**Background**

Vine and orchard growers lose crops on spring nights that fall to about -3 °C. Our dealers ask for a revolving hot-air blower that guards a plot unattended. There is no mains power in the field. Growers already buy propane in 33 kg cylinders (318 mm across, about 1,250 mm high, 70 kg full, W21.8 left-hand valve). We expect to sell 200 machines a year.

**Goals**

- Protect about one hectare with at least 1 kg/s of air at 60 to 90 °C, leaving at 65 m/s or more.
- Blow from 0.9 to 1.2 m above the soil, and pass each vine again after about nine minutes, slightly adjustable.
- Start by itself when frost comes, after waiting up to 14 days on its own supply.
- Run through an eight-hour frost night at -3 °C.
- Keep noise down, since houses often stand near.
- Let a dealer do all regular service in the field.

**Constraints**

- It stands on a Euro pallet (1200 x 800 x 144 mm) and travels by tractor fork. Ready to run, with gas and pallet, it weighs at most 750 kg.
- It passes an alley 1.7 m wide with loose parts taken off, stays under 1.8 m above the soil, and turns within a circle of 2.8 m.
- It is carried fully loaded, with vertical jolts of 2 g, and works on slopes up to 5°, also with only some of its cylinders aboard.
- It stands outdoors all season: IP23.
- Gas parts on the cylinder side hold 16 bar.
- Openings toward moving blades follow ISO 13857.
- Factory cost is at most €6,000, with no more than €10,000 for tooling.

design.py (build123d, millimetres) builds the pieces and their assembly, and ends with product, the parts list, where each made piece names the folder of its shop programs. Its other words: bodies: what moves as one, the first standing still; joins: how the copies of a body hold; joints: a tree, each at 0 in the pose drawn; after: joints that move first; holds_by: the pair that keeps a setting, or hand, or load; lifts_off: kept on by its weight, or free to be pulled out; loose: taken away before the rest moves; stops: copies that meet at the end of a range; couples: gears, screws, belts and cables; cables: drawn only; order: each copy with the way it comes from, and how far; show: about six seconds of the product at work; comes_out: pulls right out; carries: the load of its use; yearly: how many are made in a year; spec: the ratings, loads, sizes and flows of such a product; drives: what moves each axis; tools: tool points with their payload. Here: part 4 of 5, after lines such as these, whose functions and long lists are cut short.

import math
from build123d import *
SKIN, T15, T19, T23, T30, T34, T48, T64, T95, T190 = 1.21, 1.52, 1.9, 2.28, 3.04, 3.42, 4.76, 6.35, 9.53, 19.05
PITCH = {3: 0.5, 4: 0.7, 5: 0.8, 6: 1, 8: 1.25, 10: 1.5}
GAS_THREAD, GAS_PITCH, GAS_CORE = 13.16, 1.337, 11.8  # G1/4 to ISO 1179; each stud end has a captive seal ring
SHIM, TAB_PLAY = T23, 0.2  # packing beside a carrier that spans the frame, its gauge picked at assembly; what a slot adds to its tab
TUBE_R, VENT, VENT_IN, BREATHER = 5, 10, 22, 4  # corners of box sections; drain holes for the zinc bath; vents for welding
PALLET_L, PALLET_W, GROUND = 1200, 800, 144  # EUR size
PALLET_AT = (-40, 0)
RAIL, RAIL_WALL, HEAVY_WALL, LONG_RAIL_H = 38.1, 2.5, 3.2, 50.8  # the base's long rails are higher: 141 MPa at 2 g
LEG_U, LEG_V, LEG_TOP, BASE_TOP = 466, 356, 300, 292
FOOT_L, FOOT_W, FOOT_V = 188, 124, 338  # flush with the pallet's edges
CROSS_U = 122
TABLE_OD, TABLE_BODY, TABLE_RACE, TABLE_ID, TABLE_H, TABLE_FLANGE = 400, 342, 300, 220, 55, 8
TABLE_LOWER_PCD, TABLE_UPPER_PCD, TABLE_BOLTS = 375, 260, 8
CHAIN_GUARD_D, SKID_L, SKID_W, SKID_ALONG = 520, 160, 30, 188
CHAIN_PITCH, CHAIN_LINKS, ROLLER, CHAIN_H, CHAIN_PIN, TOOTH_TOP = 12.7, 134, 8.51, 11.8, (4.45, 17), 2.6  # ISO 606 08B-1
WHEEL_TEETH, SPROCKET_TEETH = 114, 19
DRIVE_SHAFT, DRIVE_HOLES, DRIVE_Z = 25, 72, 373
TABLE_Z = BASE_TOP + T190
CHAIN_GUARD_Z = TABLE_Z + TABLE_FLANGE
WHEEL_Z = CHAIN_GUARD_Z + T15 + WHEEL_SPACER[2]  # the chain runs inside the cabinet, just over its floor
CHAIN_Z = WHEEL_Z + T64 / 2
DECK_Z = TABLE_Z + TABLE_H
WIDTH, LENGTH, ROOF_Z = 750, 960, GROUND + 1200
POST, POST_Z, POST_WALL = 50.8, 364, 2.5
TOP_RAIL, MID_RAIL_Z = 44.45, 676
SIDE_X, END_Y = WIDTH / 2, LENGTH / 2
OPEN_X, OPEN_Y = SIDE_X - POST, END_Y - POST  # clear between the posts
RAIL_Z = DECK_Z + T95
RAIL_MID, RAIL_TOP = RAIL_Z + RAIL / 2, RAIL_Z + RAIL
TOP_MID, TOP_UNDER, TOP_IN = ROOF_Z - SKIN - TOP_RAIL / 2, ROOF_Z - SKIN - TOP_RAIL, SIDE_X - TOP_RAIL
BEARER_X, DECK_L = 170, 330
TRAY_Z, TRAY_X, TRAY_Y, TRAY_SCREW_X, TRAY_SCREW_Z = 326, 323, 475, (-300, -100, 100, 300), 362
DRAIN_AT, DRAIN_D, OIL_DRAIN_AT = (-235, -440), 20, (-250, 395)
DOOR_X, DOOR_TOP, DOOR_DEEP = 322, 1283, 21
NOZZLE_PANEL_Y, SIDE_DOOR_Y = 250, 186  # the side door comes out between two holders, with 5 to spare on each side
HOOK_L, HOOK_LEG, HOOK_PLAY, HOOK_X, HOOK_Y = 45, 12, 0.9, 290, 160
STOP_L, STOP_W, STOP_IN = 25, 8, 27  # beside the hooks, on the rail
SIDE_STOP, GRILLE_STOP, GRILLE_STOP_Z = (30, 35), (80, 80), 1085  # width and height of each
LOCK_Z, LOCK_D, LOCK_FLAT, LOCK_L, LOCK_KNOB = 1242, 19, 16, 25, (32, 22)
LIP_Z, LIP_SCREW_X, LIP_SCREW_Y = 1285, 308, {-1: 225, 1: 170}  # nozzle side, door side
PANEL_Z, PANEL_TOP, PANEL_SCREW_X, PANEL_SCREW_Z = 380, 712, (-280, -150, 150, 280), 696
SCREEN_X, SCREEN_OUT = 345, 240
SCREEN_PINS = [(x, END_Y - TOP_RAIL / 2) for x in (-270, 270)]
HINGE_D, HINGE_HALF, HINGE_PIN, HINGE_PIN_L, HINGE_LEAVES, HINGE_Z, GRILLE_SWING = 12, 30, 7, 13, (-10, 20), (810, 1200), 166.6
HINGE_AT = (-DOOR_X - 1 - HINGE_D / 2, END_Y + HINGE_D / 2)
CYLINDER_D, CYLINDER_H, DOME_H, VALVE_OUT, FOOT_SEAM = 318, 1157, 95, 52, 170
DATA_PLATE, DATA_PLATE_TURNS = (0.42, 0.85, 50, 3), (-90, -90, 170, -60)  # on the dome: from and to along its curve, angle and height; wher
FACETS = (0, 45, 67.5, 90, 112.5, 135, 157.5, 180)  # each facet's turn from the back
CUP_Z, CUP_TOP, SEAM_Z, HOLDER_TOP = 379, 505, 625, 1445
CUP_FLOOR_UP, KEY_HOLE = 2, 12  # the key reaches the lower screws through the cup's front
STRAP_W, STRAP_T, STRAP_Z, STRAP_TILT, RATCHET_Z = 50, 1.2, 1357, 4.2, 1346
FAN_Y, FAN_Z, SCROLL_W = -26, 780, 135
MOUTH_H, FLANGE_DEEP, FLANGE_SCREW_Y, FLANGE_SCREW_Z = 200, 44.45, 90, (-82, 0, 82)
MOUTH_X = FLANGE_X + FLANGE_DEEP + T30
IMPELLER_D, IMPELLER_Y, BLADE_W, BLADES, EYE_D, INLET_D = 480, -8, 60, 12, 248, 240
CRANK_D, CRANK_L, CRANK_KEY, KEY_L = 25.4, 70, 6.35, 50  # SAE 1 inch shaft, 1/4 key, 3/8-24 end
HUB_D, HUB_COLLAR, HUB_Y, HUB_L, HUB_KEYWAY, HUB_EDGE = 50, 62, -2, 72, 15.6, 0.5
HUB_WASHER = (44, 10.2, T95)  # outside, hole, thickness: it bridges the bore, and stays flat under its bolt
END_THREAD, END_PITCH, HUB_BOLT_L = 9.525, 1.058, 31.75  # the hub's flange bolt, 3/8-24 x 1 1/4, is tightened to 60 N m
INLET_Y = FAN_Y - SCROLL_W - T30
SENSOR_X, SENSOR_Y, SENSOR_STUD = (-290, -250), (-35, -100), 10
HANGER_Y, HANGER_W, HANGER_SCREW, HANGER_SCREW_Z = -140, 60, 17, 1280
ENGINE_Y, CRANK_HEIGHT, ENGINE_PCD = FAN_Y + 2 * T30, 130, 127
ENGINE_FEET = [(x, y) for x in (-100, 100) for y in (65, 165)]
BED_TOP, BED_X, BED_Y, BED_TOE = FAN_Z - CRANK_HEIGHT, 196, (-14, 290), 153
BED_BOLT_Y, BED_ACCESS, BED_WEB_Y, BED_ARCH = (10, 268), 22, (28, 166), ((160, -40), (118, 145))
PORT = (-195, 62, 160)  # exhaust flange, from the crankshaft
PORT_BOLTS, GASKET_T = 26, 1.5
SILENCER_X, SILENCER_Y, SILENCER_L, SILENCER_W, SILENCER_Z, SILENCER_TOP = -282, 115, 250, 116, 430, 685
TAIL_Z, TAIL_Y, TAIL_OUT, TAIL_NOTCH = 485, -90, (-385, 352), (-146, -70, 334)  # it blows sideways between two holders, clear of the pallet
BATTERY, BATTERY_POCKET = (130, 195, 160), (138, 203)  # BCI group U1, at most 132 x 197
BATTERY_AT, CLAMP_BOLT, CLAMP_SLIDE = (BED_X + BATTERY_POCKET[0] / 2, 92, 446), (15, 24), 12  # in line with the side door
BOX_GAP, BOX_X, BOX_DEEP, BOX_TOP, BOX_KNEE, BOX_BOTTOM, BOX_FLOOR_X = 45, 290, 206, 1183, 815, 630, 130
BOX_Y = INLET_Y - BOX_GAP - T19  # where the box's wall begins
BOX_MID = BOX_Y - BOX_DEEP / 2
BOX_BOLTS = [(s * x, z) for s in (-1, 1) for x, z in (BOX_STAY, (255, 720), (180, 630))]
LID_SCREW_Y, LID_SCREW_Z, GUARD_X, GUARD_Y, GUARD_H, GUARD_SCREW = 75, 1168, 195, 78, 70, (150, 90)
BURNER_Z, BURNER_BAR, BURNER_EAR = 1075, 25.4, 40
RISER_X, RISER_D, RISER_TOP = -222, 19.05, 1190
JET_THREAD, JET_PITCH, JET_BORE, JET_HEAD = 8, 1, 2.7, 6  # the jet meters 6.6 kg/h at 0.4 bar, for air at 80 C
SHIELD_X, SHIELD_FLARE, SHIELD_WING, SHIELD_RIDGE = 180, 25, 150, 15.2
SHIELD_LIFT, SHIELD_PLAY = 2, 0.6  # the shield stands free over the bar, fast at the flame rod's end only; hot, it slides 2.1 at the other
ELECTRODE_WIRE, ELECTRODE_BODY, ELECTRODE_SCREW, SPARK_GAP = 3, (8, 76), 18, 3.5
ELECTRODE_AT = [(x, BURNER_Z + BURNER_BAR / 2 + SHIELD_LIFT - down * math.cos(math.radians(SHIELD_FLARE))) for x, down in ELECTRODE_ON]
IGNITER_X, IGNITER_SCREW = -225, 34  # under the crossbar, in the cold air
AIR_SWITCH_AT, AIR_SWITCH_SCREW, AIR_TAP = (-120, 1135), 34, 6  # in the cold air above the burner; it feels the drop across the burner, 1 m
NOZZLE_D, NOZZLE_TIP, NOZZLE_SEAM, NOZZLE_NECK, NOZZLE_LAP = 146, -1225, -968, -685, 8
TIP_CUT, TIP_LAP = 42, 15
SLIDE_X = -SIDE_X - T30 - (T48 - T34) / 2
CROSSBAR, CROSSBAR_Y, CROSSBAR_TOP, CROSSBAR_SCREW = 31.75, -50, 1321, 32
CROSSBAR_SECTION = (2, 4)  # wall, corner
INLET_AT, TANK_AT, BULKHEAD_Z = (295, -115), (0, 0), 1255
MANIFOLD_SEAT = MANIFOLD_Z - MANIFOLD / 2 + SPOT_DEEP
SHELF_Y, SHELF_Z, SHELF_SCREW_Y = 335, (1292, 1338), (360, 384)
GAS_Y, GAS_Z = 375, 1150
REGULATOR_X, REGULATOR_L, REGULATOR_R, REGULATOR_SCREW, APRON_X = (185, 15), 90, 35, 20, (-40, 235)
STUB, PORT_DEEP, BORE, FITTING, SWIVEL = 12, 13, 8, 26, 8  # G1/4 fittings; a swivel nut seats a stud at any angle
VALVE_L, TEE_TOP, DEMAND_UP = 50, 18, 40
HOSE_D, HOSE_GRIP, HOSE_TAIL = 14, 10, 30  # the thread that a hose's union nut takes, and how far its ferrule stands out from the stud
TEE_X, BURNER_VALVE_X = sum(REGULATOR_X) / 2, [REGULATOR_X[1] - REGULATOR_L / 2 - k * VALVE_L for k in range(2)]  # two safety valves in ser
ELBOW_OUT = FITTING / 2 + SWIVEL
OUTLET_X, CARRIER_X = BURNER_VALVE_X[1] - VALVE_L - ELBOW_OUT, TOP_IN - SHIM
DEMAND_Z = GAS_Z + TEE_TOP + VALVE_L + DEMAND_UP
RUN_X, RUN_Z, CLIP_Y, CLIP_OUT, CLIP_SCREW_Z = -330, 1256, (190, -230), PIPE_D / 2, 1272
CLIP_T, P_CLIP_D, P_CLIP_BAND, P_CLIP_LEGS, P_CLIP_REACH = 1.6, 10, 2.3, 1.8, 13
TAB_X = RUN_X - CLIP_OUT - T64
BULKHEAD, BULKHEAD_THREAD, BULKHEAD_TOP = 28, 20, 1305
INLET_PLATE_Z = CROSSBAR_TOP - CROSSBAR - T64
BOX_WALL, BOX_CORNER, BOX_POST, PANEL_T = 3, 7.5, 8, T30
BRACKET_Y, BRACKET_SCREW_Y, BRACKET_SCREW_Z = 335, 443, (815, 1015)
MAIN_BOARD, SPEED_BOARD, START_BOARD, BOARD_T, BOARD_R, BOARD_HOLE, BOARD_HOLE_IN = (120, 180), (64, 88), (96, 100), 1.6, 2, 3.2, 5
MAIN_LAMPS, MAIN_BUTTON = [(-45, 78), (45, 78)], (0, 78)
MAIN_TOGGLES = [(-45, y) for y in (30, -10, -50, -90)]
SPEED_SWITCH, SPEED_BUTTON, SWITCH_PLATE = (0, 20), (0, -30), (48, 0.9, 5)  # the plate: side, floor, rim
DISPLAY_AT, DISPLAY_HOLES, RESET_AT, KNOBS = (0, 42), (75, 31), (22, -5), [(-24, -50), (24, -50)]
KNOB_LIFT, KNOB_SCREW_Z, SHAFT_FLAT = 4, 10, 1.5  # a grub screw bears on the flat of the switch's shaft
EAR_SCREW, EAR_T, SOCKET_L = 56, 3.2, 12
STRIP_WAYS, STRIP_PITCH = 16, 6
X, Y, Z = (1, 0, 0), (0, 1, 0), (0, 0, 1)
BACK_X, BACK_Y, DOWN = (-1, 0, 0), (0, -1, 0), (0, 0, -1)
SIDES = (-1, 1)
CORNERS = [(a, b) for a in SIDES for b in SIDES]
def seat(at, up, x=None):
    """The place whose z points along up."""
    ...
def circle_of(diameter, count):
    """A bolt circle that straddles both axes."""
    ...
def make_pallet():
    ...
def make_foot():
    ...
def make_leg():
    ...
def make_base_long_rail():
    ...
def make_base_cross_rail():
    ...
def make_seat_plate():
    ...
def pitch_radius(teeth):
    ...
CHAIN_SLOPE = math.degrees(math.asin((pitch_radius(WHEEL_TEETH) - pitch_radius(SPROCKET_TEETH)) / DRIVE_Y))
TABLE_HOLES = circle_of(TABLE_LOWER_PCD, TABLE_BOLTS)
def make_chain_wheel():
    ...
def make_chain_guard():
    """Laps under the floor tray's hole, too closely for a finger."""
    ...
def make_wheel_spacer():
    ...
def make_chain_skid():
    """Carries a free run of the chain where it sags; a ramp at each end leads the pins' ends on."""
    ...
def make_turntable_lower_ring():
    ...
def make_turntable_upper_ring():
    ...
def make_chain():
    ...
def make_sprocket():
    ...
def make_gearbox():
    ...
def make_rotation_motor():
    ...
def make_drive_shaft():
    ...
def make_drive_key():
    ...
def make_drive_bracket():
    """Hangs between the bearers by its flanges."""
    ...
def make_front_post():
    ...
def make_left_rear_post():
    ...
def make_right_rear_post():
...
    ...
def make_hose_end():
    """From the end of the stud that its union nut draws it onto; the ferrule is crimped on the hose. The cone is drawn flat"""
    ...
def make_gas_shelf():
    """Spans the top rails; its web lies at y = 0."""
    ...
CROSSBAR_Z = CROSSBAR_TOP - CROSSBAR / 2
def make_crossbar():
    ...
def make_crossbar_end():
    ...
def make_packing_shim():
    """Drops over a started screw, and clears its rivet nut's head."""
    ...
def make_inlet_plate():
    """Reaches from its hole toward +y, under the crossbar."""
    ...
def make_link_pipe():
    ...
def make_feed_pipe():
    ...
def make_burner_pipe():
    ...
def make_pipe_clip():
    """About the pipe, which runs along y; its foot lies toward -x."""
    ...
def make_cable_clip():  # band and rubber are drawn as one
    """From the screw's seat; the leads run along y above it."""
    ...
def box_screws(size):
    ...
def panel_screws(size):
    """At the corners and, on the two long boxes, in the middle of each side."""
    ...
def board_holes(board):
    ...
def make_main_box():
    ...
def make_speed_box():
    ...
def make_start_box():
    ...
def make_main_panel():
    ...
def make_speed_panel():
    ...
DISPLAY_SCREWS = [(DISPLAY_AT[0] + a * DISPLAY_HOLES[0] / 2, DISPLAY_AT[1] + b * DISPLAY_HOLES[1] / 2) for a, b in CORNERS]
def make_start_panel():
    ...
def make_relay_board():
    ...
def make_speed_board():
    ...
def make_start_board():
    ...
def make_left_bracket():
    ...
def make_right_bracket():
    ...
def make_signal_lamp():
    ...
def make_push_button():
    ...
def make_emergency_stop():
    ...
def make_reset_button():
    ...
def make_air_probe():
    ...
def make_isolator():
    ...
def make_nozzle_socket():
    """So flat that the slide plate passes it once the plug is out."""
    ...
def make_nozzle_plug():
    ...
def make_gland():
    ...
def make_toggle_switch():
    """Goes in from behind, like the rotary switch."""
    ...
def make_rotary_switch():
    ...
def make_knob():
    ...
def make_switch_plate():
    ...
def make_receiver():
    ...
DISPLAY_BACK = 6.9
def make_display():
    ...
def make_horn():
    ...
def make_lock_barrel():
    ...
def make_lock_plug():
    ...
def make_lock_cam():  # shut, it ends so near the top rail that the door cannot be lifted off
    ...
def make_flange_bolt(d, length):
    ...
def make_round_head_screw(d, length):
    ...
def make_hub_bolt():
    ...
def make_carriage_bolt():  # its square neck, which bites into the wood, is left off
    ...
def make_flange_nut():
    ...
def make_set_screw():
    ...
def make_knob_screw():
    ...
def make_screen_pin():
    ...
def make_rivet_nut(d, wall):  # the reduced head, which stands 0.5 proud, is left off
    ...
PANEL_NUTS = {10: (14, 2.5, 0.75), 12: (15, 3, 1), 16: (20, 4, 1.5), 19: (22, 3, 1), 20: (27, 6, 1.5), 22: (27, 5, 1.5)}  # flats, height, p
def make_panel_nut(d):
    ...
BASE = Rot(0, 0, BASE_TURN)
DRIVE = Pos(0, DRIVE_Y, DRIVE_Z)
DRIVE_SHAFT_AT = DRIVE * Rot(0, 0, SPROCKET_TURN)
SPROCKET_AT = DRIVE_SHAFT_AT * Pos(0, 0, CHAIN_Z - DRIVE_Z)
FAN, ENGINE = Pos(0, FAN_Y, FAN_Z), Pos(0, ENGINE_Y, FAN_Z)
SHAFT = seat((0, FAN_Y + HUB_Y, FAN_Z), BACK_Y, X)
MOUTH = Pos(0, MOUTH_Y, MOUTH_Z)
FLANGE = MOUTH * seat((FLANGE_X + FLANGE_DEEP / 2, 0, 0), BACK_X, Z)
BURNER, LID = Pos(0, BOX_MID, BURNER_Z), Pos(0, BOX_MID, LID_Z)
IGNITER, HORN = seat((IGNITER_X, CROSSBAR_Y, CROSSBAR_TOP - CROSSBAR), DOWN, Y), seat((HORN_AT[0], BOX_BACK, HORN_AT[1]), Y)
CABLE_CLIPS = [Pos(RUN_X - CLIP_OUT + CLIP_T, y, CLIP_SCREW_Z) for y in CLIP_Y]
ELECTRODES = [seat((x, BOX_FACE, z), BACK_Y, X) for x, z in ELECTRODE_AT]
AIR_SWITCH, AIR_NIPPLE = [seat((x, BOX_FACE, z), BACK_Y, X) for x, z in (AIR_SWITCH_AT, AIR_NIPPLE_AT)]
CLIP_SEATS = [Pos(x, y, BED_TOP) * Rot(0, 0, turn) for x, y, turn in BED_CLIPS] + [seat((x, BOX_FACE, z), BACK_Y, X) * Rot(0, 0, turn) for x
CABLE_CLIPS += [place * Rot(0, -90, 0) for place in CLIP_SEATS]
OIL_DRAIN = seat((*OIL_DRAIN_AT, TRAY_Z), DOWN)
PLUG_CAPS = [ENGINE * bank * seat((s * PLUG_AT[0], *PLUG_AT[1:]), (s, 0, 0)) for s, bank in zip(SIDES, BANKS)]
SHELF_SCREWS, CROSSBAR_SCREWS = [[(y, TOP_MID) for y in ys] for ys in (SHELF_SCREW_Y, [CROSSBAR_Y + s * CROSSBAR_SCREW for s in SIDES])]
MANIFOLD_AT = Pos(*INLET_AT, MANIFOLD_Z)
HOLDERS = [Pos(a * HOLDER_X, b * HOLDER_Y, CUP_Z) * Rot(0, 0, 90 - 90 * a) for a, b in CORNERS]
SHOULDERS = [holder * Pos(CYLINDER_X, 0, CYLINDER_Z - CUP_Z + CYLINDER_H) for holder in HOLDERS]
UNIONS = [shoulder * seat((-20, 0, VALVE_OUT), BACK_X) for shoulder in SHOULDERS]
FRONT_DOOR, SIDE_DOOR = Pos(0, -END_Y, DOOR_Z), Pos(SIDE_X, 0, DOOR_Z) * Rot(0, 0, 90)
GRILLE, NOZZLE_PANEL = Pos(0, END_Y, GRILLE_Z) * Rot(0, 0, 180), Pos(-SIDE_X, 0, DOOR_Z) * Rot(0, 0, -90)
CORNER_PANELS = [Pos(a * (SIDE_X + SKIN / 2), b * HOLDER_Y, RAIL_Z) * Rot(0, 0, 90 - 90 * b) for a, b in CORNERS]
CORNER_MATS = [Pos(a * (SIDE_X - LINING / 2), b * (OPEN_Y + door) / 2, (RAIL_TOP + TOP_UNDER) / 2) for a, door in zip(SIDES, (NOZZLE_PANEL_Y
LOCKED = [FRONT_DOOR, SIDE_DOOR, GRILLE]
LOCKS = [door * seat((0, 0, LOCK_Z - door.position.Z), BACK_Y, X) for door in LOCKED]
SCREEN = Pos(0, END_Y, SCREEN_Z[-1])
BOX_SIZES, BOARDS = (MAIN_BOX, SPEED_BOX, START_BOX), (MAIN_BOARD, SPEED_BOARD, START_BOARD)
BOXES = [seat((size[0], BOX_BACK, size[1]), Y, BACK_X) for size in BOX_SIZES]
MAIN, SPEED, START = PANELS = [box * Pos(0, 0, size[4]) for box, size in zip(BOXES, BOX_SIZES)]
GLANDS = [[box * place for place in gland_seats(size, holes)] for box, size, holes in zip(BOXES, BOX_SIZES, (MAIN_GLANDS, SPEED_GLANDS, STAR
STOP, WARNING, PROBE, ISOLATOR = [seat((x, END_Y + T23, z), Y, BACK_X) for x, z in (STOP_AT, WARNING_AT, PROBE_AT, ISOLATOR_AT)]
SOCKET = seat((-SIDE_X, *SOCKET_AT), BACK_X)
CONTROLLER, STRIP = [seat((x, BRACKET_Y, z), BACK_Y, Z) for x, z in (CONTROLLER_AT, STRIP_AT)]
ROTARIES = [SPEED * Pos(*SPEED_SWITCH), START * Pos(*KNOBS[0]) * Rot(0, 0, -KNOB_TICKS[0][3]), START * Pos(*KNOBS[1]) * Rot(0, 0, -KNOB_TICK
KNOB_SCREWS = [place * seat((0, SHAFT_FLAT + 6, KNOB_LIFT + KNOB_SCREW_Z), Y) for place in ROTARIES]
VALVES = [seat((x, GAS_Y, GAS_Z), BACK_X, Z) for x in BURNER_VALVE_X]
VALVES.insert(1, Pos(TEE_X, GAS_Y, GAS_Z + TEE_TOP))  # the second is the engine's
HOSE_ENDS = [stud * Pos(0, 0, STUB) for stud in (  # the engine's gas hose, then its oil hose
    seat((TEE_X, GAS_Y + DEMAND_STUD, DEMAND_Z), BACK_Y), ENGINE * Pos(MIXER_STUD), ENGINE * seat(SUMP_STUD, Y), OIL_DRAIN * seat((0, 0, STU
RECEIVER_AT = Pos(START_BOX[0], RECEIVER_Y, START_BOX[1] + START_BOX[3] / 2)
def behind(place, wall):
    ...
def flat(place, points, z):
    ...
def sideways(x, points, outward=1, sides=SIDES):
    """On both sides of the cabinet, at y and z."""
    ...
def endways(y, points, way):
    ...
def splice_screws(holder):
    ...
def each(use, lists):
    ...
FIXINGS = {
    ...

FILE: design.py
    "Screw M4x12": {
        **each("box", [flat(box, box_screws(size), BOX_WALL) for box, size in zip(BOXES, BOX_SIZES)]),
        "panels": [place for panel, size in zip(PANELS, BOX_SIZES) for place in flat(panel, panel_screws(size), PANEL_T)],
        "lid": sideways(BOX_X + 2 * T19, [(BOX_MID + s * LID_SCREW_Y, LID_SCREW_Z) for s in SIDES]),
        "guard": flat(LID, GUARD_SCREWS, T19 + SKIN),
        "igniter": [IGNITER * Pos(0, s * IGNITER_SCREW, EAR_T) for s in SIDES],
        "electrodes": [place * Pos(s * ELECTRODE_SCREW, 0, T15) for place in ELECTRODES for s in SIDES],
        "air switch": [AIR_SWITCH * Pos(0, s * AIR_SWITCH_SCREW, EAR_T) for s in SIDES],
        "bed clips": [place * Pos(0, 0, P_CLIP_LEGS) for place in CLIP_SEATS[:len(BED_CLIPS)]],
        "box clips": [place * Pos(0, 0, P_CLIP_LEGS) for place in CLIP_SEATS[len(BED_CLIPS):]],
        "hatch": [NOZZLE_PANEL * place for place in endways(-SKIN, HATCH_SCREWS, BACK_Y)],
        "heat shield": [NOZZLE_PANEL * place for place in endways(0, HEAT_SHIELD_SCREWS, BACK_Y)],
        "controller": [place * Pos(0, s * EAR_SCREW, EAR_T) for place in (CONTROLLER, STRIP) for s in SIDES]},
    "Screw M4x6": {**each("splices", map(splice_screws, HOLDERS)), "cams": [behind(lock, LOCK_L + 2.3) for lock in LOCKS]},
    "Screw M3x10": {"display": [behind(place, DISPLAY_BACK) for place in flat(START, DISPLAY_SCREWS, 0)]},
    "Screw M3x6": {"boards": [place for box, board in zip(BOXES, BOARDS) for place in flat(box, board_holes(board), BOX_WALL + BOX_POST + BOARD_T)]},
    "Screen pin": {"screen": flat(Pos(), SCREEN_PINS, ROOF_Z)},
    "Nut M22": {
        "main lamps": [behind(place, 0) for place in flat(MAIN, MAIN_LAMPS + [MAIN_BUTTON], 0)],
        "speed button": [behind(SPEED * Pos(*SPEED_BUTTON), 0)],
        "stop": [behind(place, T23) for place in (STOP, WARNING, ISOLATOR)]},
    "Nut M20": {"bulkheads": [Pos(*at, INLET_PLATE_Z + T64) for at in (INLET_AT, TANK_AT)]},
    "Nut M19": each("lock", [[behind(lock, SKIN)] for lock in LOCKS]),
    "Nut M16": {
        **each("glands", [[behind(place, BOX_WALL) for place in places] for places in GLANDS]),
        "reset": [behind(START * Pos(*RESET_AT), 0)],
        "probe": [behind(PROBE, T23)],
        "oil drain": [behind(OIL_DRAIN, T15)],
        "socket": [behind(SOCKET, SKIN)]},
    "Nut M12": {"toggles": flat(MAIN, MAIN_TOGGLES, PANEL_T)},
    "Nut M10": {"speed switch": [ROTARIES[0] * Pos(0, 0, PANEL_T + SWITCH_PLATE[1])], "selectors": [place * Pos(0, 0, PANEL_T) for place in ROTARIES[1:]]},
}

# Rivet nuts, by thread and by the wall that they are set in; for each use, what lies between screw head and wall, then the pieces that share the nuts, in turn
POSTS = ["Front post-1", "Left rear post-1", "Front post-2", "Right rear post-1"]  # as CORNERS
TOP_RAILS, UPRIGHTS = ["Left top rail", "Right top rail"], ["Flange upright-2", "Flange upright-1"]
NUTTED = {
    "Rivet nut M8": {**dict.fromkeys(("stand feet", "bed", "drive"), (T30, "Bearer-1", "Bearer-2")), "silencer": (T30, "Engine bed")},
    "Tube rivet nut M8": {"upper holders": (SKIN + T19, *TOP_RAILS), "lower holders": (SKIN + T19, "Side bottom rail-1", "Side bottom rail-2")},
    "Tube rivet nut M6": {
        "roof": (SKIN, "Front top rail", *TOP_RAILS), "corner panels": (SKIN, *POSTS), "lower panel": (T23, "Rear bottom rail", "Middle rail"), "screen": (SKIN, "Rear top rail"),
        "roof top": (SKIN, "Front top rail"), "rear rail": (0, "Rear top rail"),
        "shelf": (T48 + SHIM, *TOP_RAILS), "crossbar": (T30 + SHIM, *TOP_RAILS), "brackets": (T30, *POSTS[1::2]), "guides": (SKIN + T30 + 2 * T48, *UPRIGHTS), "mouth": (T30, *UPRIGHTS)},
    "Plate rivet nut M6": {
        "horn": (0, "Right bracket"), "battery clamp": (T30, "Engine bed"),
        "scroll": (T30, "Scroll engine side"), "stand": (T30, "Scroll inlet side"), "burner box": (T19 + BOX_GAP, "Scroll inlet side")},
    "Sheet rivet nut M4": {
        "sensors": (0, "Scroll wrap"), "lid": (T19, "Box wall"), "guard": (SKIN, "Box lid"), "electrodes": (T15, "Box front"), "air switch": (EAR_T, "Box front"),
        "box clips": (P_CLIP_LEGS, "Box front"), "igniter": (EAR_T, "Crossbar"), "air nipple": (0, "Box front")},
    "Plate rivet nut M4": {
        "controller": (EAR_T, "Left bracket"), "box 1": (BOX_WALL, "Left bracket"), "box 2": (BOX_WALL, "Left bracket"), "box 3": (BOX_WALL, "Right bracket"), "bed clips": (P_CLIP_LEGS, "Engine bed")},
    "Thin rivet nut M4": {"hatch": (SKIN, "Nozzle panel"), "heat shield": (SKIN, "Heat shield")},
}
SEATS = {use: places for uses in FIXINGS.values() for use, places in uses.items()} | {"horn": [HORN], "air nipple": [AIR_NIPPLE], "sensors": [FAN * Pos(at) for at in SENSORS]}
SEATS["rear rail"] = endways(END_Y, [(s * LIP_SCREW_X, TOP_MID) for s in SIDES], Y)  # they stand empty behind the screen
FIXINGS |= {kind: {f"{use} rivet nuts": [place * Pos(0, 0, -over) for place in SEATS[use]] for use, (over, *_) in uses.items()} for kind, uses in NUTTED.items()}


def put(piece, places):
    return [place * piece for place in places]


def all_of(kind):
    return [place for places in FIXINGS[kind].values() for place in places]


if __name__ == "__main__":
    assembly = Compound(children=[
        BASE * Pos(*PALLET_AT) * make_pallet(),  # Pallet-1
        *put(make_foot(), [BASE * Pos(a * LEG_U, b * FOOT_V, GROUND + T64 / 2) * Rot(90 - 90 * b, 90 - 90 * a, 0) for a, b in CORNERS]),  # Foot
        *put(make_leg(), [BASE * Pos(a * LEG_U, b * LEG_V, GROUND + T64) for a, b in CORNERS]),  # Leg
        *put(make_base_long_rail(), [BASE * Pos(0, s * LEG_V, BASE_TOP - LONG_RAIL_H / 2) for s in SIDES]),  # Base long rail
        *put(make_base_cross_rail(), [BASE * Pos(u, 0, BASE_TOP - RAIL / 2) * Rot(0, 0, 90) for u in (-LEG_U, LEG_U, -CROSS_U, CROSS_U)]),  # Base cross rail
        BASE * Pos(0, 0, BASE_TOP) * make_seat_plate(),  # Seat plate-1
        BASE * Pos(0, 0, WHEEL_Z) * make_chain_wheel(),  # Chain wheel-1
        BASE * Pos(0, 0, CHAIN_GUARD_Z) * make_chain_guard(),  # Chain guard-1
        *put(make_wheel_spacer(), flat(BASE, TABLE_HOLES, CHAIN_GUARD_Z + T15)),  # Wheel spacer
        BASE * Pos(0, 0, TABLE_Z) * make_turntable_lower_ring(),  # Turntable lower ring-1
        Pos(0, 0, TABLE_Z) * make_turntable_upper_ring(),  # Turntable upper ring-1
        Pos(0, 0, CHAIN_Z) * make_chain(),  # Chain-1
        DRIVE * make_drive_bracket(),  # Drive bracket-1
        DRIVE * make_gearbox(),  # Gearbox-1
        DRIVE * make_rotation_motor(),  # Rotation motor-1
        DRIVE_SHAFT_AT * make_drive_shaft(),  # Drive shaft-1
        SPROCKET_AT * Pos(0, 0, 12) * make_drive_key(),  # Drive key-1
        SPROCKET_AT * make_sprocket(),  # Sprocket-1
        SPROCKET_AT * seat((27.5, 0, 14), X) * make_set_screw(),  # Set screw-1

        *put(make_front_post(), [Pos(s * (SIDE_X - POST / 2), POST / 2 - END_Y, POST_Z) * Rot(0, 0, 90 - 90 * s) for s in SIDES]),  # Front post
        Pos(POST / 2 - SIDE_X, END_Y - POST / 2, POST_Z) * Rot(0, 0, 180) * make_left_rear_post(),  # Left rear post-1
        Pos(SIDE_X - POST / 2, END_Y - POST / 2, POST_Z) * make_right_rear_post(),  # Right rear post-1
        *put(make_post_cap(), [Pos(a * (SIDE_X - POST / 2), b * (END_Y - POST / 2), ROOF_Z - T30) for a, b in CORNERS]),  # Post cap
        Pos(0, RAIL / 2 - END_Y, RAIL_MID) * Rot(0, 0, 180) * make_front_bottom_rail(),  # Front bottom rail-1
        Pos(0, END_Y - RAIL / 2, RAIL_MID) * make_rear_bottom_rail(),  # Rear bottom rail-1
        *put(make_side_bottom_rail(), [Pos(s * (SIDE_X - RAIL / 2), 0, RAIL_MID) * Rot(0, 0, -90 * s) for s in SIDES]),  # Side bottom rail
        Pos(0, END_Y - RAIL / 2, MID_RAIL_Z + POST / 2) * make_middle_rail(),  # Middle rail-1
        Pos(0, TOP_RAIL / 2 - END_Y, TOP_MID) * Rot(0, 0, 180) * make_front_top_rail(),  # Front top rail-1
        Pos(0, END_Y - TOP_RAIL / 2, TOP_MID) * make_rear_top_rail(),  # Rear top rail-1
        Pos(TOP_RAIL / 2 - SIDE_X, 0, TOP_MID) * Rot(0, 0, 90) * make_left_top_rail(),  # Left top rail-1
        Pos(SIDE_X - TOP_RAIL / 2, 0, TOP_MID) * Rot(0, 0, -90) * make_right_top_rail(),  # Right top rail-1
        *put(make_bearer(), [Pos(s * BEARER_X, 0, RAIL_MID) * Rot(0, 0, 90) for s in SIDES]),  # Bearer
        Pos(0, 0, DECK_Z) * make_deck_plate(),  # Deck plate-1
        *put(make_tray_strip(), [Pos(0, s * (TRAY_Y - T15), RAIL_Z) * Rot(0, 0, 90 - 90 * s) for s in SIDES]),  # Tray strip
        *put(make_keeper(), [door * Pos(0, DOOR_DEEP + 0.2, TOP_UNDER - door.position.Z) for door in LOCKED]),  # Keeper
        *put(make_door_stop(), [door * Pos(s * (x - HOOK_L / 2 - HOOK_PLAY - STOP_L / 2), STOP_IN, -T15) for door, x in ((FRONT_DOOR, HOOK_X), (SIDE_DOOR, HOOK_Y)) for s in SIDES]),  # Door stop
        *put(make_side_stop(), [Pos(SIDE_X - TUBE_R - SIDE_STOP[0] / 2, s * (SIDE_DOOR_Y + HOOK_PLAY + T30 / 2), TOP_UNDER) for s in SIDES]),  # Side stop
        Pos(OPEN_X, END_Y - DOOR_DEEP - 0.2, GRILLE_STOP_Z) * make_grille_stop(),  # Grille stop-1
        *put(make_clip_tab(), [Pos(TAB_X, y, TOP_UNDER) for y in CLIP_Y]),  # Clip tab
        Pos(TAB_X, HANGER_Y, TOP_UNDER) * make_hanger_tab(),  # Hanger tab-1
        Pos(0, 0, TRAY_Z) * make_floor_tray(),  # Floor tray-1
        Pos(*DRAIN_AT, TRAY_Z) * make_drain_spout(),  # Drain spout-1
        OIL_DRAIN * make_oil_drain(),  # Oil drain-1
        *put(make_chain_skid(), [Rot(0, 0, 90 - s * (90 - CHAIN_SLOPE)) * Pos(pitch_radius(WHEEL_TEETH), s * SKID_ALONG, TRAY_Z + T15) * Rot(0, 0, 90) for s in SIDES]),  # Chain skid

        Pos(0, 0, BED_TOP) * make_engine_bed(),  # Engine bed-1
        *put(make_bed_web(), [Pos(0, y, RAIL_TOP + T30 + 0.05) for y in BED_WEB_Y]),  # Bed web
        ENGINE * make_engine(),  # Engine-1
        ENGINE * make_engine_cowl(),  # Engine cowl-1
        ENGINE * make_exhaust_manifold(),  # Exhaust manifold-1
        ENGINE * DIPSTICK_AT * make_dipstick(),  # Dipstick-1
        *put(make_plug_cap(), PLUG_CAPS),  # Plug cap
        ENGINE * BANKS[0] * Pos(20, BANK_Y + 14, COVER_R) * make_oil_cap(),  # Oil cap-1
        SHAFT * make_crankshaft(),  # Crankshaft-1
        SHAFT * make_crank_key(),  # Crank key-1
        SHAFT * make_hub(),  # Hub-1
        SHAFT * Pos(0, 0, BACK_DISC_Z) * make_impeller_back(),  # Impeller back-1
        *put(make_blade(), [SHAFT * Pos(0, 0, BACK_DISC_Z + T30) * place for place in PolarLocations(0, BLADES)]),  # Blade
        SHAFT * Pos(0, 0, BACK_DISC_Z + T30 + BLADE_W) * make_impeller_shroud(),  # Impeller shroud-1
        SHAFT * Pos(0, 0, HUB_L) * make_hub_washer(),  # Hub washer-1
        SHAFT * Pos(0, 0, HUB_L + HUB_WASHER[2]) * make_hub_bolt(),  # Hub bolt-1
        FAN * Pos(0, T30, 0) * make_engine_disc(),  # Engine disc-1
        FAN * make_scroll_engine_side(),  # Scroll engine side-1
        FAN * Pos(0, T30, 0) * make_scroll_cover(),  # Scroll cover-1
        FAN * make_scroll_wrap(),  # Scroll wrap-1
        Pos(0, INLET_Y, FAN_Z) * make_scroll_inlet_side(),  # Scroll inlet side-1
        FAN * make_outlet_floor(),  # Outlet floor-1
        MOUTH * Pos(MOUTH_X, 0, 0) * make_mouth_plate(),  # Mouth plate-1
        *put(make_flange_upright(), [FLANGE * Rot(0, 0, a) * Pos(0, (SCROLL_W + RAIL) / 2) for a in (0, 180)]),  # Flange upright
        *put(make_flange_lintel(), [FLANGE * Rot(0, 0, a) * Pos(0, (MOUTH_H + RAIL) / 2) for a in (90, -90)]),  # Flange lintel
        Pos(TAB_X, HANGER_Y, FLANGE_TOP) * make_hanger(),  # Hanger-1
        Pos(0, INLET_Y, RAIL_TOP) * make_scroll_stand(),  # Scroll stand-1
        *put(make_thermostat(), [FAN * Pos(at) for at in SENSORS[:3]]),  # Thermostat
        FAN * Pos(SENSORS[3]) * make_heat_probe(),  # Heat probe-1
        Pos(PORT_AT) * make_exhaust_gasket(),  # Exhaust gasket-1
        Pos(PORT_AT - Vector(GASKET_T, 0)) * make_exhaust_flange(),  # Exhaust flange-1
        *put(make_exhaust_clamp(), [Pos(SILENCER_X, PORT_AT.Y, SILENCER_TOP + STUB_L), seat((SILENCER_X, SILENCER_END + 10 - STUB_L, TAIL_Z), BACK_Y, Z)]),  # Exhaust clamp
        Pos() * make_exhaust_pipe(),  # Exhaust pipe-1
        Pos() * make_silencer(),  # Silencer-1
        Pos() * make_tail_pipe(),  # Tail pipe-1

        Pos(0, BOX_Y, 0) * make_box_back(),  # Box back-1
        Pos(0, BOX_Y, 0) * make_box_wall(),  # Box wall-1
        Pos(0, BOX_Y - BOX_DEEP, 0) * make_box_front(),  # Box front-1
        Pos(0, BOX_Y, FAN_Z) * make_inlet_ring(),  # Inlet ring-1
        *put(make_box_spacer(), [Pos(x, BOX_Y + T19, z) for x, z in BOX_BOLTS]),  # Box spacer
        LID * make_box_lid(),  # Box lid-1
        LID * Pos(0, 0, T19) * make_inlet_guard(),  # Inlet guard-1
        BURNER * make_burner_bar(),  # Burner bar-1
        *put(make_burner_end(), [BURNER * Rot(0, 0, a) * Pos(BURNER_END, 0) for a in (0, 180)]),  # Burner end
        BURNER * Pos(RISER_X, 0, BURNER_BAR / 2) * make_riser(),  # Riser-1
        BURNER * Pos(0, 0, BURNER_BAR / 2 + SHIELD_LIFT) * make_flame_shield(),  # Flame shield-1
        *put(make_shield_cheek(), [BURNER * Rot(0, 0, a) * Pos(SHIELD_X, 0, BURNER_BAR / 2 + SHIELD_LIFT) for a in (0, 180)]),  # Shield cheek
        BURNER * Pos(ELECTRODE_AT[0][0], 0, -BURNER_BAR / 2) * make_earth_pin(),  # Earth pin-1
        seat((RISER_X, BOX_MID, RISER_TOP - STUB), DOWN, X) * make_gas_jet(),  # Gas jet-1
        *put(make_electrode(), ELECTRODES),  # Electrode
        IGNITER * make_igniter(),  # Igniter-1
        AIR_SWITCH * make_air_switch(),  # Air switch-1
        AIR_NIPPLE * make_air_nipple(),  # Air nipple-1

        MANIFOLD_AT * make_manifold(),  # Manifold-1
        *put(make_check_valve(), [MANIFOLD_AT * seat(*port_at) for port_at in MANIFOLD_PORTS[:4]]),  # Check valve
        Pos(*INLET_AT, BULKHEAD_TOP) * make_roof_nipple(),  # Roof nipple-1
        Pos(*TANK_AT, BULKHEAD_TOP) * make_tank_plug(),  # Tank plug-1
        Pos(0, CROSSBAR_Y, CROSSBAR_Z) * make_crossbar(),  # Crossbar-1
        *put(make_crossbar_end(), [Pos(0, CROSSBAR_Y, CROSSBAR_Z) * Rot(0, 0, a) * Pos(CARRIER_X, 0) for a in (0, 180)]),  # Crossbar end
        *put(make_packing_shim(), [seat((s * TOP_IN, y, z), (-s, 0, 0), (0, -s, 0)) for screws in (SHELF_SCREWS, CROSSBAR_SCREWS) for s in SIDES for y, z in screws]),  # Packing shim
        *put(make_inlet_plate(), [Pos(*INLET_AT, INLET_PLATE_Z), Pos(*TANK_AT, INLET_PLATE_Z) * Rot(0, 0, 180)]),  # Inlet plate
        Pos(*INLET_AT, BULKHEAD_Z) * make_bulkhead_tee(),  # Bulkhead tee-1
        Pos(*TANK_AT, BULKHEAD_Z) * make_bulkhead_elbow(),  # Bulkhead elbow-1
        Pos() * make_link_pipe(),  # Link pipe-1
        Pos() * make_feed_pipe(),  # Feed pipe-1
        Pos() * make_burner_pipe(),  # Burner pipe-1
        *put(make_pipe_clip(), [Pos(RUN_X, y, RUN_Z) for y in CLIP_Y]),  # Pipe clip
        *put(make_cable_clip(), CABLE_CLIPS),  # Cable clip
        Pos(0, SHELF_Y, 0) * make_gas_shelf(),  # Gas shelf-1
        *put(make_elbow_union(), [Pos(INLET_AT[0], GAS_Y, GAS_Z), Pos(OUTLET_X, GAS_Y, GAS_Z) * Rot(0, 0, 180)]),  # Elbow union
        Pos(RISER_X, BOX_MID, RISER_TOP) * make_straight_union(),  # Straight union-1
        Pos(REGULATOR_X[0] + REGULATOR_L / 2, GAS_Y, GAS_Z) * make_gas_filter(),  # Gas filter-1
        *put(make_regulator(), [Pos(x, GAS_Y, GAS_Z) for x in REGULATOR_X]),  # Regulator
        *put(make_gauge(), [Pos(x, GAS_Y, GAS_Z + REGULATOR_R) for x in REGULATOR_X]),  # Gauge
        Pos(TEE_X, GAS_Y, GAS_Z) * make_gas_tee(),  # Gas tee-1
        *put(make_gas_valve(), VALVES),  # Gas valve
        Pos(TEE_X, GAS_Y, DEMAND_Z - DEMAND_UP) * make_demand_regulator(),  # Demand regulator-1
        *put(make_hose_end(), HOSE_ENDS),  # Hose end

        Pos(BATTERY_AT) * make_battery(),  # Battery-1
        Pos(BED_X, *BATTERY_AT[1:]) * make_battery_tray(),  # Battery tray-1
        *put(make_battery_pad(), [Pos(BATTERY_AT) * Rot(0, 0, a) * seat((BATTERY_POCKET[a // 90 % 2] / 2, 0, 11), BACK_X, Y) for a in (0, 90, 180, 270)]),  # Battery pad
        Pos(BED_X, BATTERY_AT[1], BATTERY_AT[2] + BATTERY[2]) * make_battery_clamp(),  # Battery clamp-1
        Pos(0, BRACKET_Y, 0) * make_left_bracket(),  # Left bracket-1
        Pos(0, BRACKET_Y, 0) * make_right_bracket(),  # Right bracket-1
        BOXES[0] * make_main_box(),  # Main box-1
        BOXES[1] * make_speed_box(),  # Speed box-1
        BOXES[2] * make_start_box(),  # Start box-1
        BOXES[0] * Pos(0, 0, BOX_WALL + BOX_POST) * make_relay_board(),  # Relay board-1
        BOXES[1] * Pos(0, 0, BOX_WALL + BOX_POST) * make_speed_board(),  # Speed board-1
        BOXES[2] * Pos(0, 0, BOX_WALL + BOX_POST) * make_start_board(),  # Start board-1
        MAIN * make_main_panel(),  # Main panel-1
        SPEED * make_speed_panel(),  # Speed panel-1
        START * make_start_panel(),  # Start panel-1
        *put(make_gland(), sum(GLANDS, [])),  # Gland
        *put(make_signal_lamp(), flat(MAIN, MAIN_LAMPS, PANEL_T) + [WARNING]),  # Signal lamp
        *put(make_push_button(), [MAIN * Pos(*MAIN_BUTTON, PANEL_T), SPEED * Pos(*SPEED_BUTTON, PANEL_T)]),  # Push button
        *put(make_toggle_switch(), flat(MAIN, MAIN_TOGGLES, 0)),  # Toggle switch
        *put(make_rotary_switch(), ROTARIES),  # Rotary switch
        *put(make_knob(), [place * Pos(0, 0, KNOB_LIFT) for place in ROTARIES]),  # Knob
        *put(make_knob_screw(), KNOB_SCREWS),  # Knob screw
        ROTARIES[0] * Pos(0, 0, PANEL_T) * make_switch_plate(),  # Switch plate-1
        RECEIVER_AT * make_receiver(),  # Receiver-1
        START * Pos(*RESET_AT, PANEL_T) * make_reset_button(),  # Reset button-1
        START * Pos(*DISPLAY_AT) * make_display(),  # Display-1
        CONTROLLER * make_burner_controller(),  # Burner controller-1
        STRIP * make_terminal_strip(),  # Terminal strip-1
        HORN * make_horn(),  # Horn-1
        STOP * make_emergency_stop(),  # Emergency stop-1
        PROBE * make_air_probe(),  # Air probe-1
        ISOLATOR * make_isolator(),  # Isolator-1
        SOCKET * make_nozzle_socket(),  # Nozzle socket-1
        SOCKET * make_nozzle_plug(),  # Nozzle plug-1

        FRONT_DOOR * make_front_door(),  # Front door-1
        SIDE_DOOR * make_side_door(),  # Side door-1

        GRILLE * make_grille(),  # Grille-1
        NOZZLE_PANEL * make_nozzle_panel(),  # Nozzle panel-1
        *put(make_door_hook(), [door * Pos(s * x, 0) for door, x in ((FRONT_DOOR, HOOK_X), (SIDE_DOOR, HOOK_Y), (NOZZLE_PANEL, HOOK_Y)) for s in SIDES]),  # Door hook
        *put(make_door_stay(), LOCKED[:2]),  # Door stay
        NOZZLE_PANEL * make_hatch(),  # Hatch-1
        NOZZLE_PANEL * make_hatch_lining(),  # Hatch lining-1
        NOZZLE_PANEL * make_heat_shield(),  # Heat shield-1
        *put(make_hinge_pin(), [Pos(*HINGE_AT, z) for z in HINGE_Z]),  # Hinge pin
        *put(make_hinge_socket(), [Pos(*HINGE_AT, z) for z in HINGE_Z]),  # Hinge socket
        FRONT_DOOR * make_front_lining(),  # Front lining-1
        SIDE_DOOR * make_side_lining(),  # Side lining-1
        NOZZLE_PANEL * make_nozzle_lining(),  # Nozzle lining-1
        *put(make_lock_barrel(), LOCKS),  # Lock barrel
        *put(make_lock_plug(), LOCKS),  # Lock plug
        *put(make_lock_cam(), [lock * Pos(0, 0, -LOCK_L - 0.3) for lock in LOCKS]),  # Lock cam
        *put(make_corner_panel(), CORNER_PANELS[:2]),  # Corner panel
        *put(make_wide_corner_panel(), CORNER_PANELS[2:]),  # Wide corner panel
        *put(make_corner_lining(), CORNER_MATS[:2]),  # Corner lining
        *put(make_wide_corner_lining(), CORNER_MATS[2:]),  # Wide corner lining
        Pos(0, 0, ROOF_Z - SKIN) * make_roof(),  # Roof-1
        Pos(0, 0, ROOF_Z - SKIN) * make_roof_lining(),  # Roof lining-1
        Pos(0, END_Y, PANEL_Z) * make_lower_panel(),  # Lower panel-1
        Pos(0, END_Y, PANEL_Z) * make_lower_lining(),  # Lower lining-1
        SCREEN * make_screen(),  # Screen-1
        *put(make_screen_cheek(), [SCREEN * Pos(s * (SCREEN_X - 4), 0) for s in SIDES]),  # Screen cheek
        SCREEN * seat(Vector(0, *SCREEN_LINE[1]) + SCREEN_SLOPE / 2, SCREEN_SLOPE.cross(Vector(X)), X) * make_screen_lining(),  # Screen lining-1

        *put(make_cup_back(), HOLDERS),  # Cup back
        *put(make_cup_front(), HOLDERS),  # Cup front
        *put(make_cup_floor(), [holder * Pos(0, 0, CUP_FLOOR_UP) for holder in HOLDERS]),  # Cup floor
        *put(make_splice(), [holder * Rot(0, 0, turn) for holder in HOLDERS for turn in (0, FACETS[2] + FACETS[3])]),  # Splice
        *put(make_cradle(), HOLDERS),  # Cradle
        *put(make_cylinder(), [shoulder * Pos(0, 0, -CYLINDER_H) * Rot(0, 0, turn) for shoulder, turn in zip(SHOULDERS, DATA_PLATE_TURNS)]),  # Cylinder
        *put(make_cylinder_valve(), SHOULDERS),  # Cylinder valve
        *put(make_hose_union(), UNIONS),  # Hose union
        *put(make_strap(), [holder * Pos(0, 0, STRAP_Z - CUP_Z) for holder in HOLDERS]),  # Strap
        *put(make_ratchet(), [holder * Pos(CYLINDER_X + CYLINDER_D / 2 + STRAP_T, 0, RATCHET_Z - CUP_Z) for holder in HOLDERS]),  # Ratchet

        MOUTH * Pos(-SIDE_X, 0) * make_guide_back(),  # Guide back-1
        MOUTH * Pos(-SIDE_X - T30, 0) * make_guide_spacer(),  # Guide spacer-1
        MOUTH * Pos(-SIDE_X - T30 - T48, 0) * make_guide_cover(),  # Guide cover-1
        MOUTH * Pos(SLIDE_X, 0) * make_slide_plate(),  # Slide plate-1
        *put(make_transition_half(), [MOUTH * Pos(NOZZLE_NECK + NECK_L / 2, 0) * Rot(a, 0, 0) for a in (0, 180)]),  # Transition half
        MOUTH * Pos(NOZZLE_NECK + NOZZLE_LAP, 0) * make_nozzle_tube(),  # Nozzle tube-1
        MOUTH * Pos(NOZZLE_SEAM + TIP_LAP, 0) * make_nozzle_tip(),  # Nozzle tip-1

        *put(make_carriage_bolt(), all_of("Carriage bolt M10x160")),  # Carriage bolt M10x160
        *put(make_flange_nut(), all_of("Flange nut M10")),  # Flange nut M10
        *put(make_flange_bolt(10, 50), all_of("Bolt M10x50")),  # Bolt M10x50
        *put(make_flange_bolt(10, 25), all_of("Bolt M10x25")),  # Bolt M10x25
        *put(make_flange_bolt(8, 20), all_of("Bolt M8x20")),  # Bolt M8x20
        *put(make_flange_bolt(8, 16), all_of("Bolt M8x16")),  # Bolt M8x16
        *put(make_flange_bolt(6, 60), all_of("Bolt M6x60")),  # Bolt M6x60
        *put(make_flange_bolt(6, 25), all_of("Bolt M6x25")),  # Bolt M6x25
        *put(make_flange_bolt(6, 20), all_of("Bolt M6x20")),  # Bolt M6x20
        *put(make_flange_bolt(6, 16), all_of("Bolt M6x16")),  # Bolt M6x16
        *put(make_flange_bolt(6, 10), all_of("Bolt M6x10")),  # Bolt M6x10
        *put(make_round_head_screw(8, 20), all_of("Button screw M8x20")),  # Button screw M8x20
        *put(make_round_head_screw(6, 16), all_of("Button screw M6x16")),  # Button screw M6x16
        *put(make_round_head_screw(5, 10), all_of("Screw M5x10")),  # Screw M5x10
        *put(make_round_head_screw(4, 12), all_of("Screw M4x12")),  # Screw M4x12
        *put(make_round_head_screw(4, 6), all_of("Screw M4x6")),  # Screw M4x6
        *put(make_round_head_screw(3, 10), all_of("Screw M3x10")),  # Screw M3x10
        *put(make_round_head_screw(3, 6), all_of("Screw M3x6")),  # Screw M3x6
        *put(make_screen_pin(), all_of("Screen pin")),  # Screen pin
        *put(make_rivet_nut(8, HEAVY_WALL), all_of("Rivet nut M8")),  # Rivet nut M8
        *put(make_rivet_nut(8, RAIL_WALL), all_of("Tube rivet nut M8")),  # Tube rivet nut M8
        *put(make_rivet_nut(6, RAIL_WALL), all_of("Tube rivet nut M6")),  # Tube rivet nut M6
        *put(make_rivet_nut(6, T30), all_of("Plate rivet nut M6")),  # Plate rivet nut M6
        *put(make_rivet_nut(4, CROSSBAR_SECTION[0]), all_of("Sheet rivet nut M4")),  # Sheet rivet nut M4
        *put(make_rivet_nut(4, T30), all_of("Plate rivet nut M4")),  # Plate rivet nut M4
        *put(make_rivet_nut(4, SKIN), all_of("Thin rivet nut M4")),  # Thin rivet nut M4
        *put(make_panel_nut(22), all_of("Nut M22")),  # Nut M22
        *put(make_panel_nut(20), all_of("Nut M20")),  # Nut M20
        *put(make_panel_nut(19), all_of("Nut M19")),  # Nut M19
        *put(make_panel_nut(16), all_of("Nut M16")),  # Nut M16
        *put(make_panel_nut(12), all_of("Nut M12")),  # Nut M12
        *put(make_panel_nut(10), all_of("Nut M10")),  # Nut M10
    ])


# ---------------------------------------------------------------- The product
GALVANISED, GREEN, GREY, YELLOW_ZINC, DARK = "zinc steel", "#0b3330 paint", "#8c8d92 paint", "yellow zinc", "#4b4846 paint"
PLATE, SHEET, STAINLESS = "mild steel S235", "steel DC01", "stainless steel 304"
BASE_PIECES = ["Foot", "Leg", "Base long rail", "Base cross rail", "Seat plate"]
FRAME_PIECES = ["Front post", "Left rear post", "Right rear post", "Post cap", "Front bottom rail", "Rear bottom rail", "Side bottom rail", "Middle rail", "Front top rail",
                "Rear top rail", "Left top rail", "Right top rail", "Bearer", "Deck plate", "Tray strip", "Keeper", "Door stop", "Side stop", "Grille stop", "Clip tab", "Hanger tab"]
MADE = [
    (PLATE, GALVANISED, BASE_PIECES + FRAME_PIECES + ["Chain wheel", "Chain guard", "Wheel spacer", "Hub washer", "Packing shim"]),
    (PLATE, YELLOW_ZINC, ["Drive bracket", "Engine bed", "Bed web", "Engine disc", "Battery tray", "Battery clamp"]),
    (PLATE, GREEN, ["Flange upright", "Flange lintel", "Hanger", "Scroll stand", "Box spacer", "Crossbar", "Crossbar end", "Inlet plate", "Gas shelf", "Left bracket", "Right bracket",
                    "Guide back", "Guide spacer", "Guide cover", "Slide plate"]),
    (SHEET, GREEN, ["Floor tray", "Chain skid", "Front door", "Side door", "Grille", "Nozzle panel", "Hatch", "Door hook", "Door stay", "Corner panel", "Wide corner panel", "Roof", "Lower panel", "Screen", "Screen cheek",
                    "Box back", "Box wall", "Box front", "Box lid", "Inlet ring", "Transition half", "Nozzle tube", "Nozzle tip"]),
    (SHEET, GREY, ["Cup back", "Cup front", "Cup floor", "Splice", "Cradle"]),
    (PLATE, "#77726f paint", ["Scroll engine side", "Scroll cover", "Scroll wrap", "Scroll inlet side", "Outlet floor", "Mouth plate"]),
    (PLATE, DARK, ["Hub", "Impeller back", "Blade", "Impeller shroud", "Exhaust flange", "Exhaust pipe", "Tail pipe"]),
    (STAINLESS, "stainless steel", ["Inlet guard", "Burner bar", "Burner end", "Riser", "Flame shield", "Shield cheek", "Earth pin", "Link pipe", "Feed pipe", "Burner pipe"]),
    ("brass C360", "brass", ["Manifold"]),
    ("aluminium 5052-H32", "aluminium", ["Main panel", "Speed panel", "Start panel", "Heat shield"]),
    ("foam", "#343130 plastic", [  # flame-retardant
        "Front lining", "Side lining", "Nozzle lining", "Hatch lining", "Corner lining", "Wide corner lining", "Roof lining", "Lower lining", "Screen lining"]),
    ("FR4", "green", ["Relay board", "Speed board", "Start board"]),
]


def thread(d, pitch, at, way, length, male=True):
    return {"male": male, "d": d, "pitch": pitch, "from": list(Vector(at)), "to": list(Vector(at) + Vector(way) * length)}


def tapped(d, points, way, length):
    return [thread(d, PITCH[d], at, way, length, False) for at in points]


def male(at=(0, 0, 0), way=DOWN):
    return thread(GAS_THREAD, GAS_PITCH, at, way, STUB)


def female(at, way):
    return thread(GAS_THREAD, GAS_PITCH, at, -Vector(way), PORT_DEEP, False)


def bush(d, length=14, way=DOWN):
    return thread(d, PANEL_NUTS[d][2], (0, 0, 0), way, length)


def bought(name, finish, material, grams, *threads, **more):
    return {"bought": name, "finish": finish, "material": material, "grams": grams, "threads": list(threads), **more}


def box_threads(size, board):
    return tapped(4, [(x, y, size[4]) for x, y in panel_screws(size)], DOWN, 12) + tapped(3, [(x, y, BOX_WALL + BOX_POST) for x, y in board_holes(board)], DOWN, 7)


TURNTABLE = "ball turntable bearing 400 x 55, sealed, 15 kN"
GEARMOTOR = "double worm gearbox 4000:1, self-locking, with DC motor 12 V 30 W 3000 rpm"
V_TWIN = "propane motor: V-twin engine 480 cm3, 16 hp at 3600 rpm, with electric starter, key switch, oil pressure switch, 16 A alternator with regulator and stator leads, full-speed solenoid and pull cord"
CYLINDER, STRAP = "propane cylinder 33 kg, full, with valve", "polyester lashing strap 50 mm with ratchet"
CAM_LOCK = "quarter-turn cam lock 19 x 25 with knob and detents"
PALLET_GRAMS = 24000
BLACK, STEEL, ALLOY = "black plastic", "steel", "aluminium"
BOUGHT = {
    "Pallet": bought("wooden pallet 1200 x 800, drilled for four bolts", "#4a3a3c paint", "pine", PALLET_GRAMS),
    "Cylinder": bought(CYLINDER, "#c4201c paint", STEEL, 69500),
    "Cylinder valve": bought(CYLINDER, "#6d4a2a paint", "brass", 500, thread(21.8, 1.814, (-20, 0, VALVE_OUT), BACK_X, 12)),
    "Strap": bought(STRAP, "white", "fabric", 90, flexible=True),
    "Ratchet": bought(STRAP, GALVANISED, STEEL, 450),
    "Hose union": bought("hose union W21.8 x 1/14 left-hand", "brass", "brass", 70, thread(21.8, 1.814, (0, 0, 0), Z, 12, False)),
    "Turntable lower ring": bought(TURNTABLE, "black paint", STEEL, 8200),
    "Turntable upper ring": bought(TURNTABLE, "black paint", STEEL, 7800, *tapped(10, [(x, y, TABLE_H) for x, y in circle_of(TABLE_UPPER_PCD, TABLE_BOLTS)], DOWN, 25)),
    "Chain": bought(f"roller chain 08B-1, {CHAIN_LINKS} links, zinc plated", "blackened steel", STEEL, 1180),
    "Sprocket": bought("sprocket 08B-1, 19 teeth, bore 25, keyway 8", GALVANISED, STEEL, 596, *tapped(6, [(30, 0, 14)], BACK_X, 14)),
    "Gearbox": bought(GEARMOTOR, ALLOY, ALLOY, 3300, *tapped(8, [(a * DRIVE_HOLES / 2, b * DRIVE_HOLES / 2, 0) for a, b in CORNERS], Z, 18)),
    "Rotation motor": bought(GEARMOTOR, "black paint", STEEL, 1100),
    "Drive shaft": bought(GEARMOTOR, STEEL, STEEL, 330),
    "Drain spout": bought("rubber drain grommet for a 20 hole", "black rubber", "rubber", 6),
    "Oil drain": bought("bulkhead union M16 with G1/4 stud and screw cap", "brass", "brass", 70, bush(16), male((0, 0, STUB - OIL_DRAIN_L))),
    "Drive key": bought("parallel key DIN 6885 A 8 x 7 x 20", STEEL, STEEL, 8),
    "Set screw": {"bought": "ISO4026 M6x12"},
    "Engine": bought(V_TWIN, ALLOY, ALLOY, 25800, *tapped(8, [(x, 0, z) for x, z in ENGINE_BOLTS], Y, 18), *tapped(8, [(x, y, -CRANK_HEIGHT) for x, y in ENGINE_FEET], Z, 16),
                     male(MIXER_STUD, Z), male(SUMP_STUD, Y)),
    "Exhaust manifold": bought(V_TWIN, "blackened steel", STEEL, 1100, *tapped(8, [(PORT[0], PORT[1] + s * PORT_BOLTS, PORT[2]) for s in SIDES], X, 14)),
    "Dipstick": bought(V_TWIN, "yellow zinc", STEEL, 70),
    "Plug cap": bought(V_TWIN, "black rubber", "silicone", 15),
    "Engine cowl": bought(V_TWIN, "black paint", STEEL, 4500),
    "Oil cap": bought(V_TWIN, "yellow plastic", "PA6-GF30", 15),
    "Crankshaft": bought(V_TWIN, STEEL, STEEL, 1550, thread(END_THREAD, END_PITCH, (0, 0, CRANK_L), DOWN, 25, False)),
    "Crank key": bought("parallel key 1/4 x 1/4 x 2 inch", STEEL, STEEL, 16),
    "Hub bolt": bought("hex flange bolt 3/8-24 x 1 1/4 inch, grade 8, with locking patch", GALVANISED, STEEL, 32, thread(END_THREAD, END_PITCH, (0, 0, 0), DOWN, HUB_BOLT_L)),
    "Silencer": bought("oval silencer 250 x 116 x 255 with mounting ear and two slit stubs, for 28.6 pipe", DARK, STEEL, 3000),
    "Exhaust gasket": bought("graphite exhaust gasket, two holes 52 apart", "blackened steel", STEEL, 8),
    "Exhaust clamp": bought("stepped band clamp for a lap joint on 28.6 pipe", "stainless steel", STAINLESS, 45),
    "Thermostat": bought("bimetal thermostat with M4 stud, 12 V 10 A (150, 120 and 50 C)", ALLOY, ALLOY, 8, thread(4, PITCH[4], (0, 0, 0), DOWN, SENSOR_STUD)),
    "Heat probe": bought("Pt1000 air probe with M4 thread, to 250 C", "stainless steel", STAINLESS, 10, thread(4, PITCH[4], (0, 0, 0), DOWN, SENSOR_STUD)),
    "Gas jet": bought(f"gas jet M8 x 1, bore {JET_BORE}", "brass", "brass", 5, thread(JET_THREAD, JET_PITCH, (0, 0, 0), DOWN, JET_THREAD)),
    "Electrode": bought("ceramic spark and ionisation electrode 8 with flange", "white", "ceramic", 30),
    "Igniter": bought("ignition transformer 12 V 10 W", BLACK, "PBT-GF30", 180),
    "Air switch": bought("differential air pressure switch, closes at 0.5 mbar, 12 V 1 A", BLACK, "PA6-GF30", 70),
    "Air nipple": bought("hose nipple 5 with M4 stud", "brass", "brass", 4, thread(4, PITCH[4], (0, 0, 0), DOWN, SENSOR_STUD)),
    "Burner controller": bought("burner controller with ionisation sensing, inputs for speed and air pressure, and 5 A flame contact, 12 V 3 W", "#2b55b5 plastic", "PC", 160),
    "Terminal strip": bought(f"terminal strip, {STRIP_WAYS} ways, 20 A", "white plastic", "PA6", 60),
    "Check valve": bought("hose end G1/4 with check valve, for propane", "brass", "brass", 65, male()),
    "Roof nipple": bought("long double nipple G1/4", "brass", "brass", 120, male(), male((0, 0, MANIFOLD_SEAT - BULKHEAD_TOP), Z)),
    "Tank plug": bought("long plug G1/4", "brass", "brass", 135, male()),
    **{name: bought(f"{name.lower()} G1/4, M20 x 1.5, cutting rings for 12.7 tube", GALVANISED, STEEL, 220, female((0, 0, BULKHEAD_TOP - BULKHEAD_Z), Z),
                    thread(BULKHEAD_THREAD, 1.5, (0, 0, INLET_PLATE_Z - BULKHEAD_Z), Z, BULKHEAD_TOP - INLET_PLATE_Z)) for name in ("Bulkhead tee", "Bulkhead elbow")},
    "Elbow union": bought("swivel elbow union G1/4, cutting ring for 12.7 tube", GALVANISED, STEEL, 150, male((-ELBOW_OUT, 0, 0), BACK_X)),
    "Straight union": bought("jet holder G1/4, tapped M8 x 1, cutting ring for 12.7 tube", GALVANISED, STEEL, 60, male(), thread(JET_THREAD, JET_PITCH, (0, 0, -STUB), Z, STUB, False)),
    "Pipe clip": bought("one-hole saddle clip for 12.7 tube", GALVANISED, STEEL, 6),
    "Cable clip": bought("rubber-lined P-clip for a bundle of 10", GALVANISED, STEEL, 6.5),
    "Gas filter": bought("propane filter G1/4 with swivel stud, 25 bar", "black paint", ALLOY, 260, male(way=BACK_X), female((FILTER_L, 0, 0), X)),
    "Regulator": bought("propane regulator G1/4, 0.3 to 1.4 bar, 12 kg/h", ALLOY, "zinc", 620, *[female((s * REGULATOR_L / 2, 0, 0), (s, 0, 0)) for s in SIDES], female((0, 0, REGULATOR_R), Z),
                        *tapped(6, [(s * REGULATOR_SCREW, APRON_Y, 0) for s in SIDES], Y, 12)),
    "Gauge": bought("pressure gauge 50, G1/4, 0 to 1.6 bar", "white", STEEL, 90, male()),
    "Gas tee": bought("tee G1/4, two swivel studs", "brass", "brass", 330, *[male((s * TEE_END, 0, 0), (s, 0, 0)) for s in SIDES], female((0, 0, TEE_TOP), Z)),
    "Gas valve": bought("propane safety solenoid valve G1/4 with swivel stud, class A, slow opening, normally closed, 12 V 10 W", "black paint", "brass", 420, male(), female((0, 0, VALVE_L), Z)),
    "Demand regulator": bought("demand regulator for propane engines to 20 hp, G1/4 swivel stud and outlet", ALLOY, ALLOY, 380, male(), male((0, DEMAND_STUD, DEMAND_UP), BACK_Y)),
    "Hose end": bought("hose end with G1/4 union nut and crimped ferrule, for NBR hose 8 x 14", GALVANISED, STEEL, 55, thread(GAS_THREAD, GAS_PITCH, (0, 0, -HOSE_GRIP), Z, HOSE_GRIP, False)),
    "Battery": bought("sealed lead starter battery 12 V 30 Ah, BCI U1", BLACK, "PP", 8500),
    "Battery pad": bought("self-adhesive NBR foam strip 12 x 6, 80 long", "black rubber", "foam", 1),
    **{name: bought(f"die-cast enclosure {size[2]} x {size[3]} x {size[4]}, with rim seal, drilled for glands", ALLOY, ALLOY, grams, *box_threads(size, board))
       for name, size, board, grams in zip(("Main box", "Speed box", "Start box"), BOX_SIZES, BOARDS, (900, 400, 640))},
    "Gland": bought("cable gland M16 x 1.5", "grey plastic", "PA6", 6, bush(16, 10)),
    "Signal lamp": bought("signal lamp 22 with keyed socket, LED 12 V 0.3 W", "red plastic", "PC", 20, bush(22)),
    "Push button": bought("push button 22, 12 V 10 A", BLACK, "PA6", 35, bush(22)),
    "Emergency stop": bought("emergency stop 22 with keyed socket, mushroom 40, two NC contacts 10 A", "red plastic", "PA6", 55, bush(22)),
    "Isolator": bought("battery isolator 22, 12 V 200 A, with 30 A fuse", "red plastic", "PA6", 110, bush(22)),
    "Reset button": bought("push button 16, raised", "stainless steel", STAINLESS, 16, bush(16)),
    "Air probe": bought("temperature and humidity probe M16, 5 V", "white plastic", "PC", 25, bush(16)),
    "Nozzle socket": bought("flush push-pull socket M16, 4 poles, 3 A", "chrome", "zinc", 12, bush(16)),
    "Nozzle plug": bought("push-pull plug, 4 poles, bridged", "chrome", "zinc", 22),
    "Toggle switch": bought("toggle switch M12, on-off-on, 12 V 15 A", BLACK, "PA6", 25, bush(12, 11, Z)),
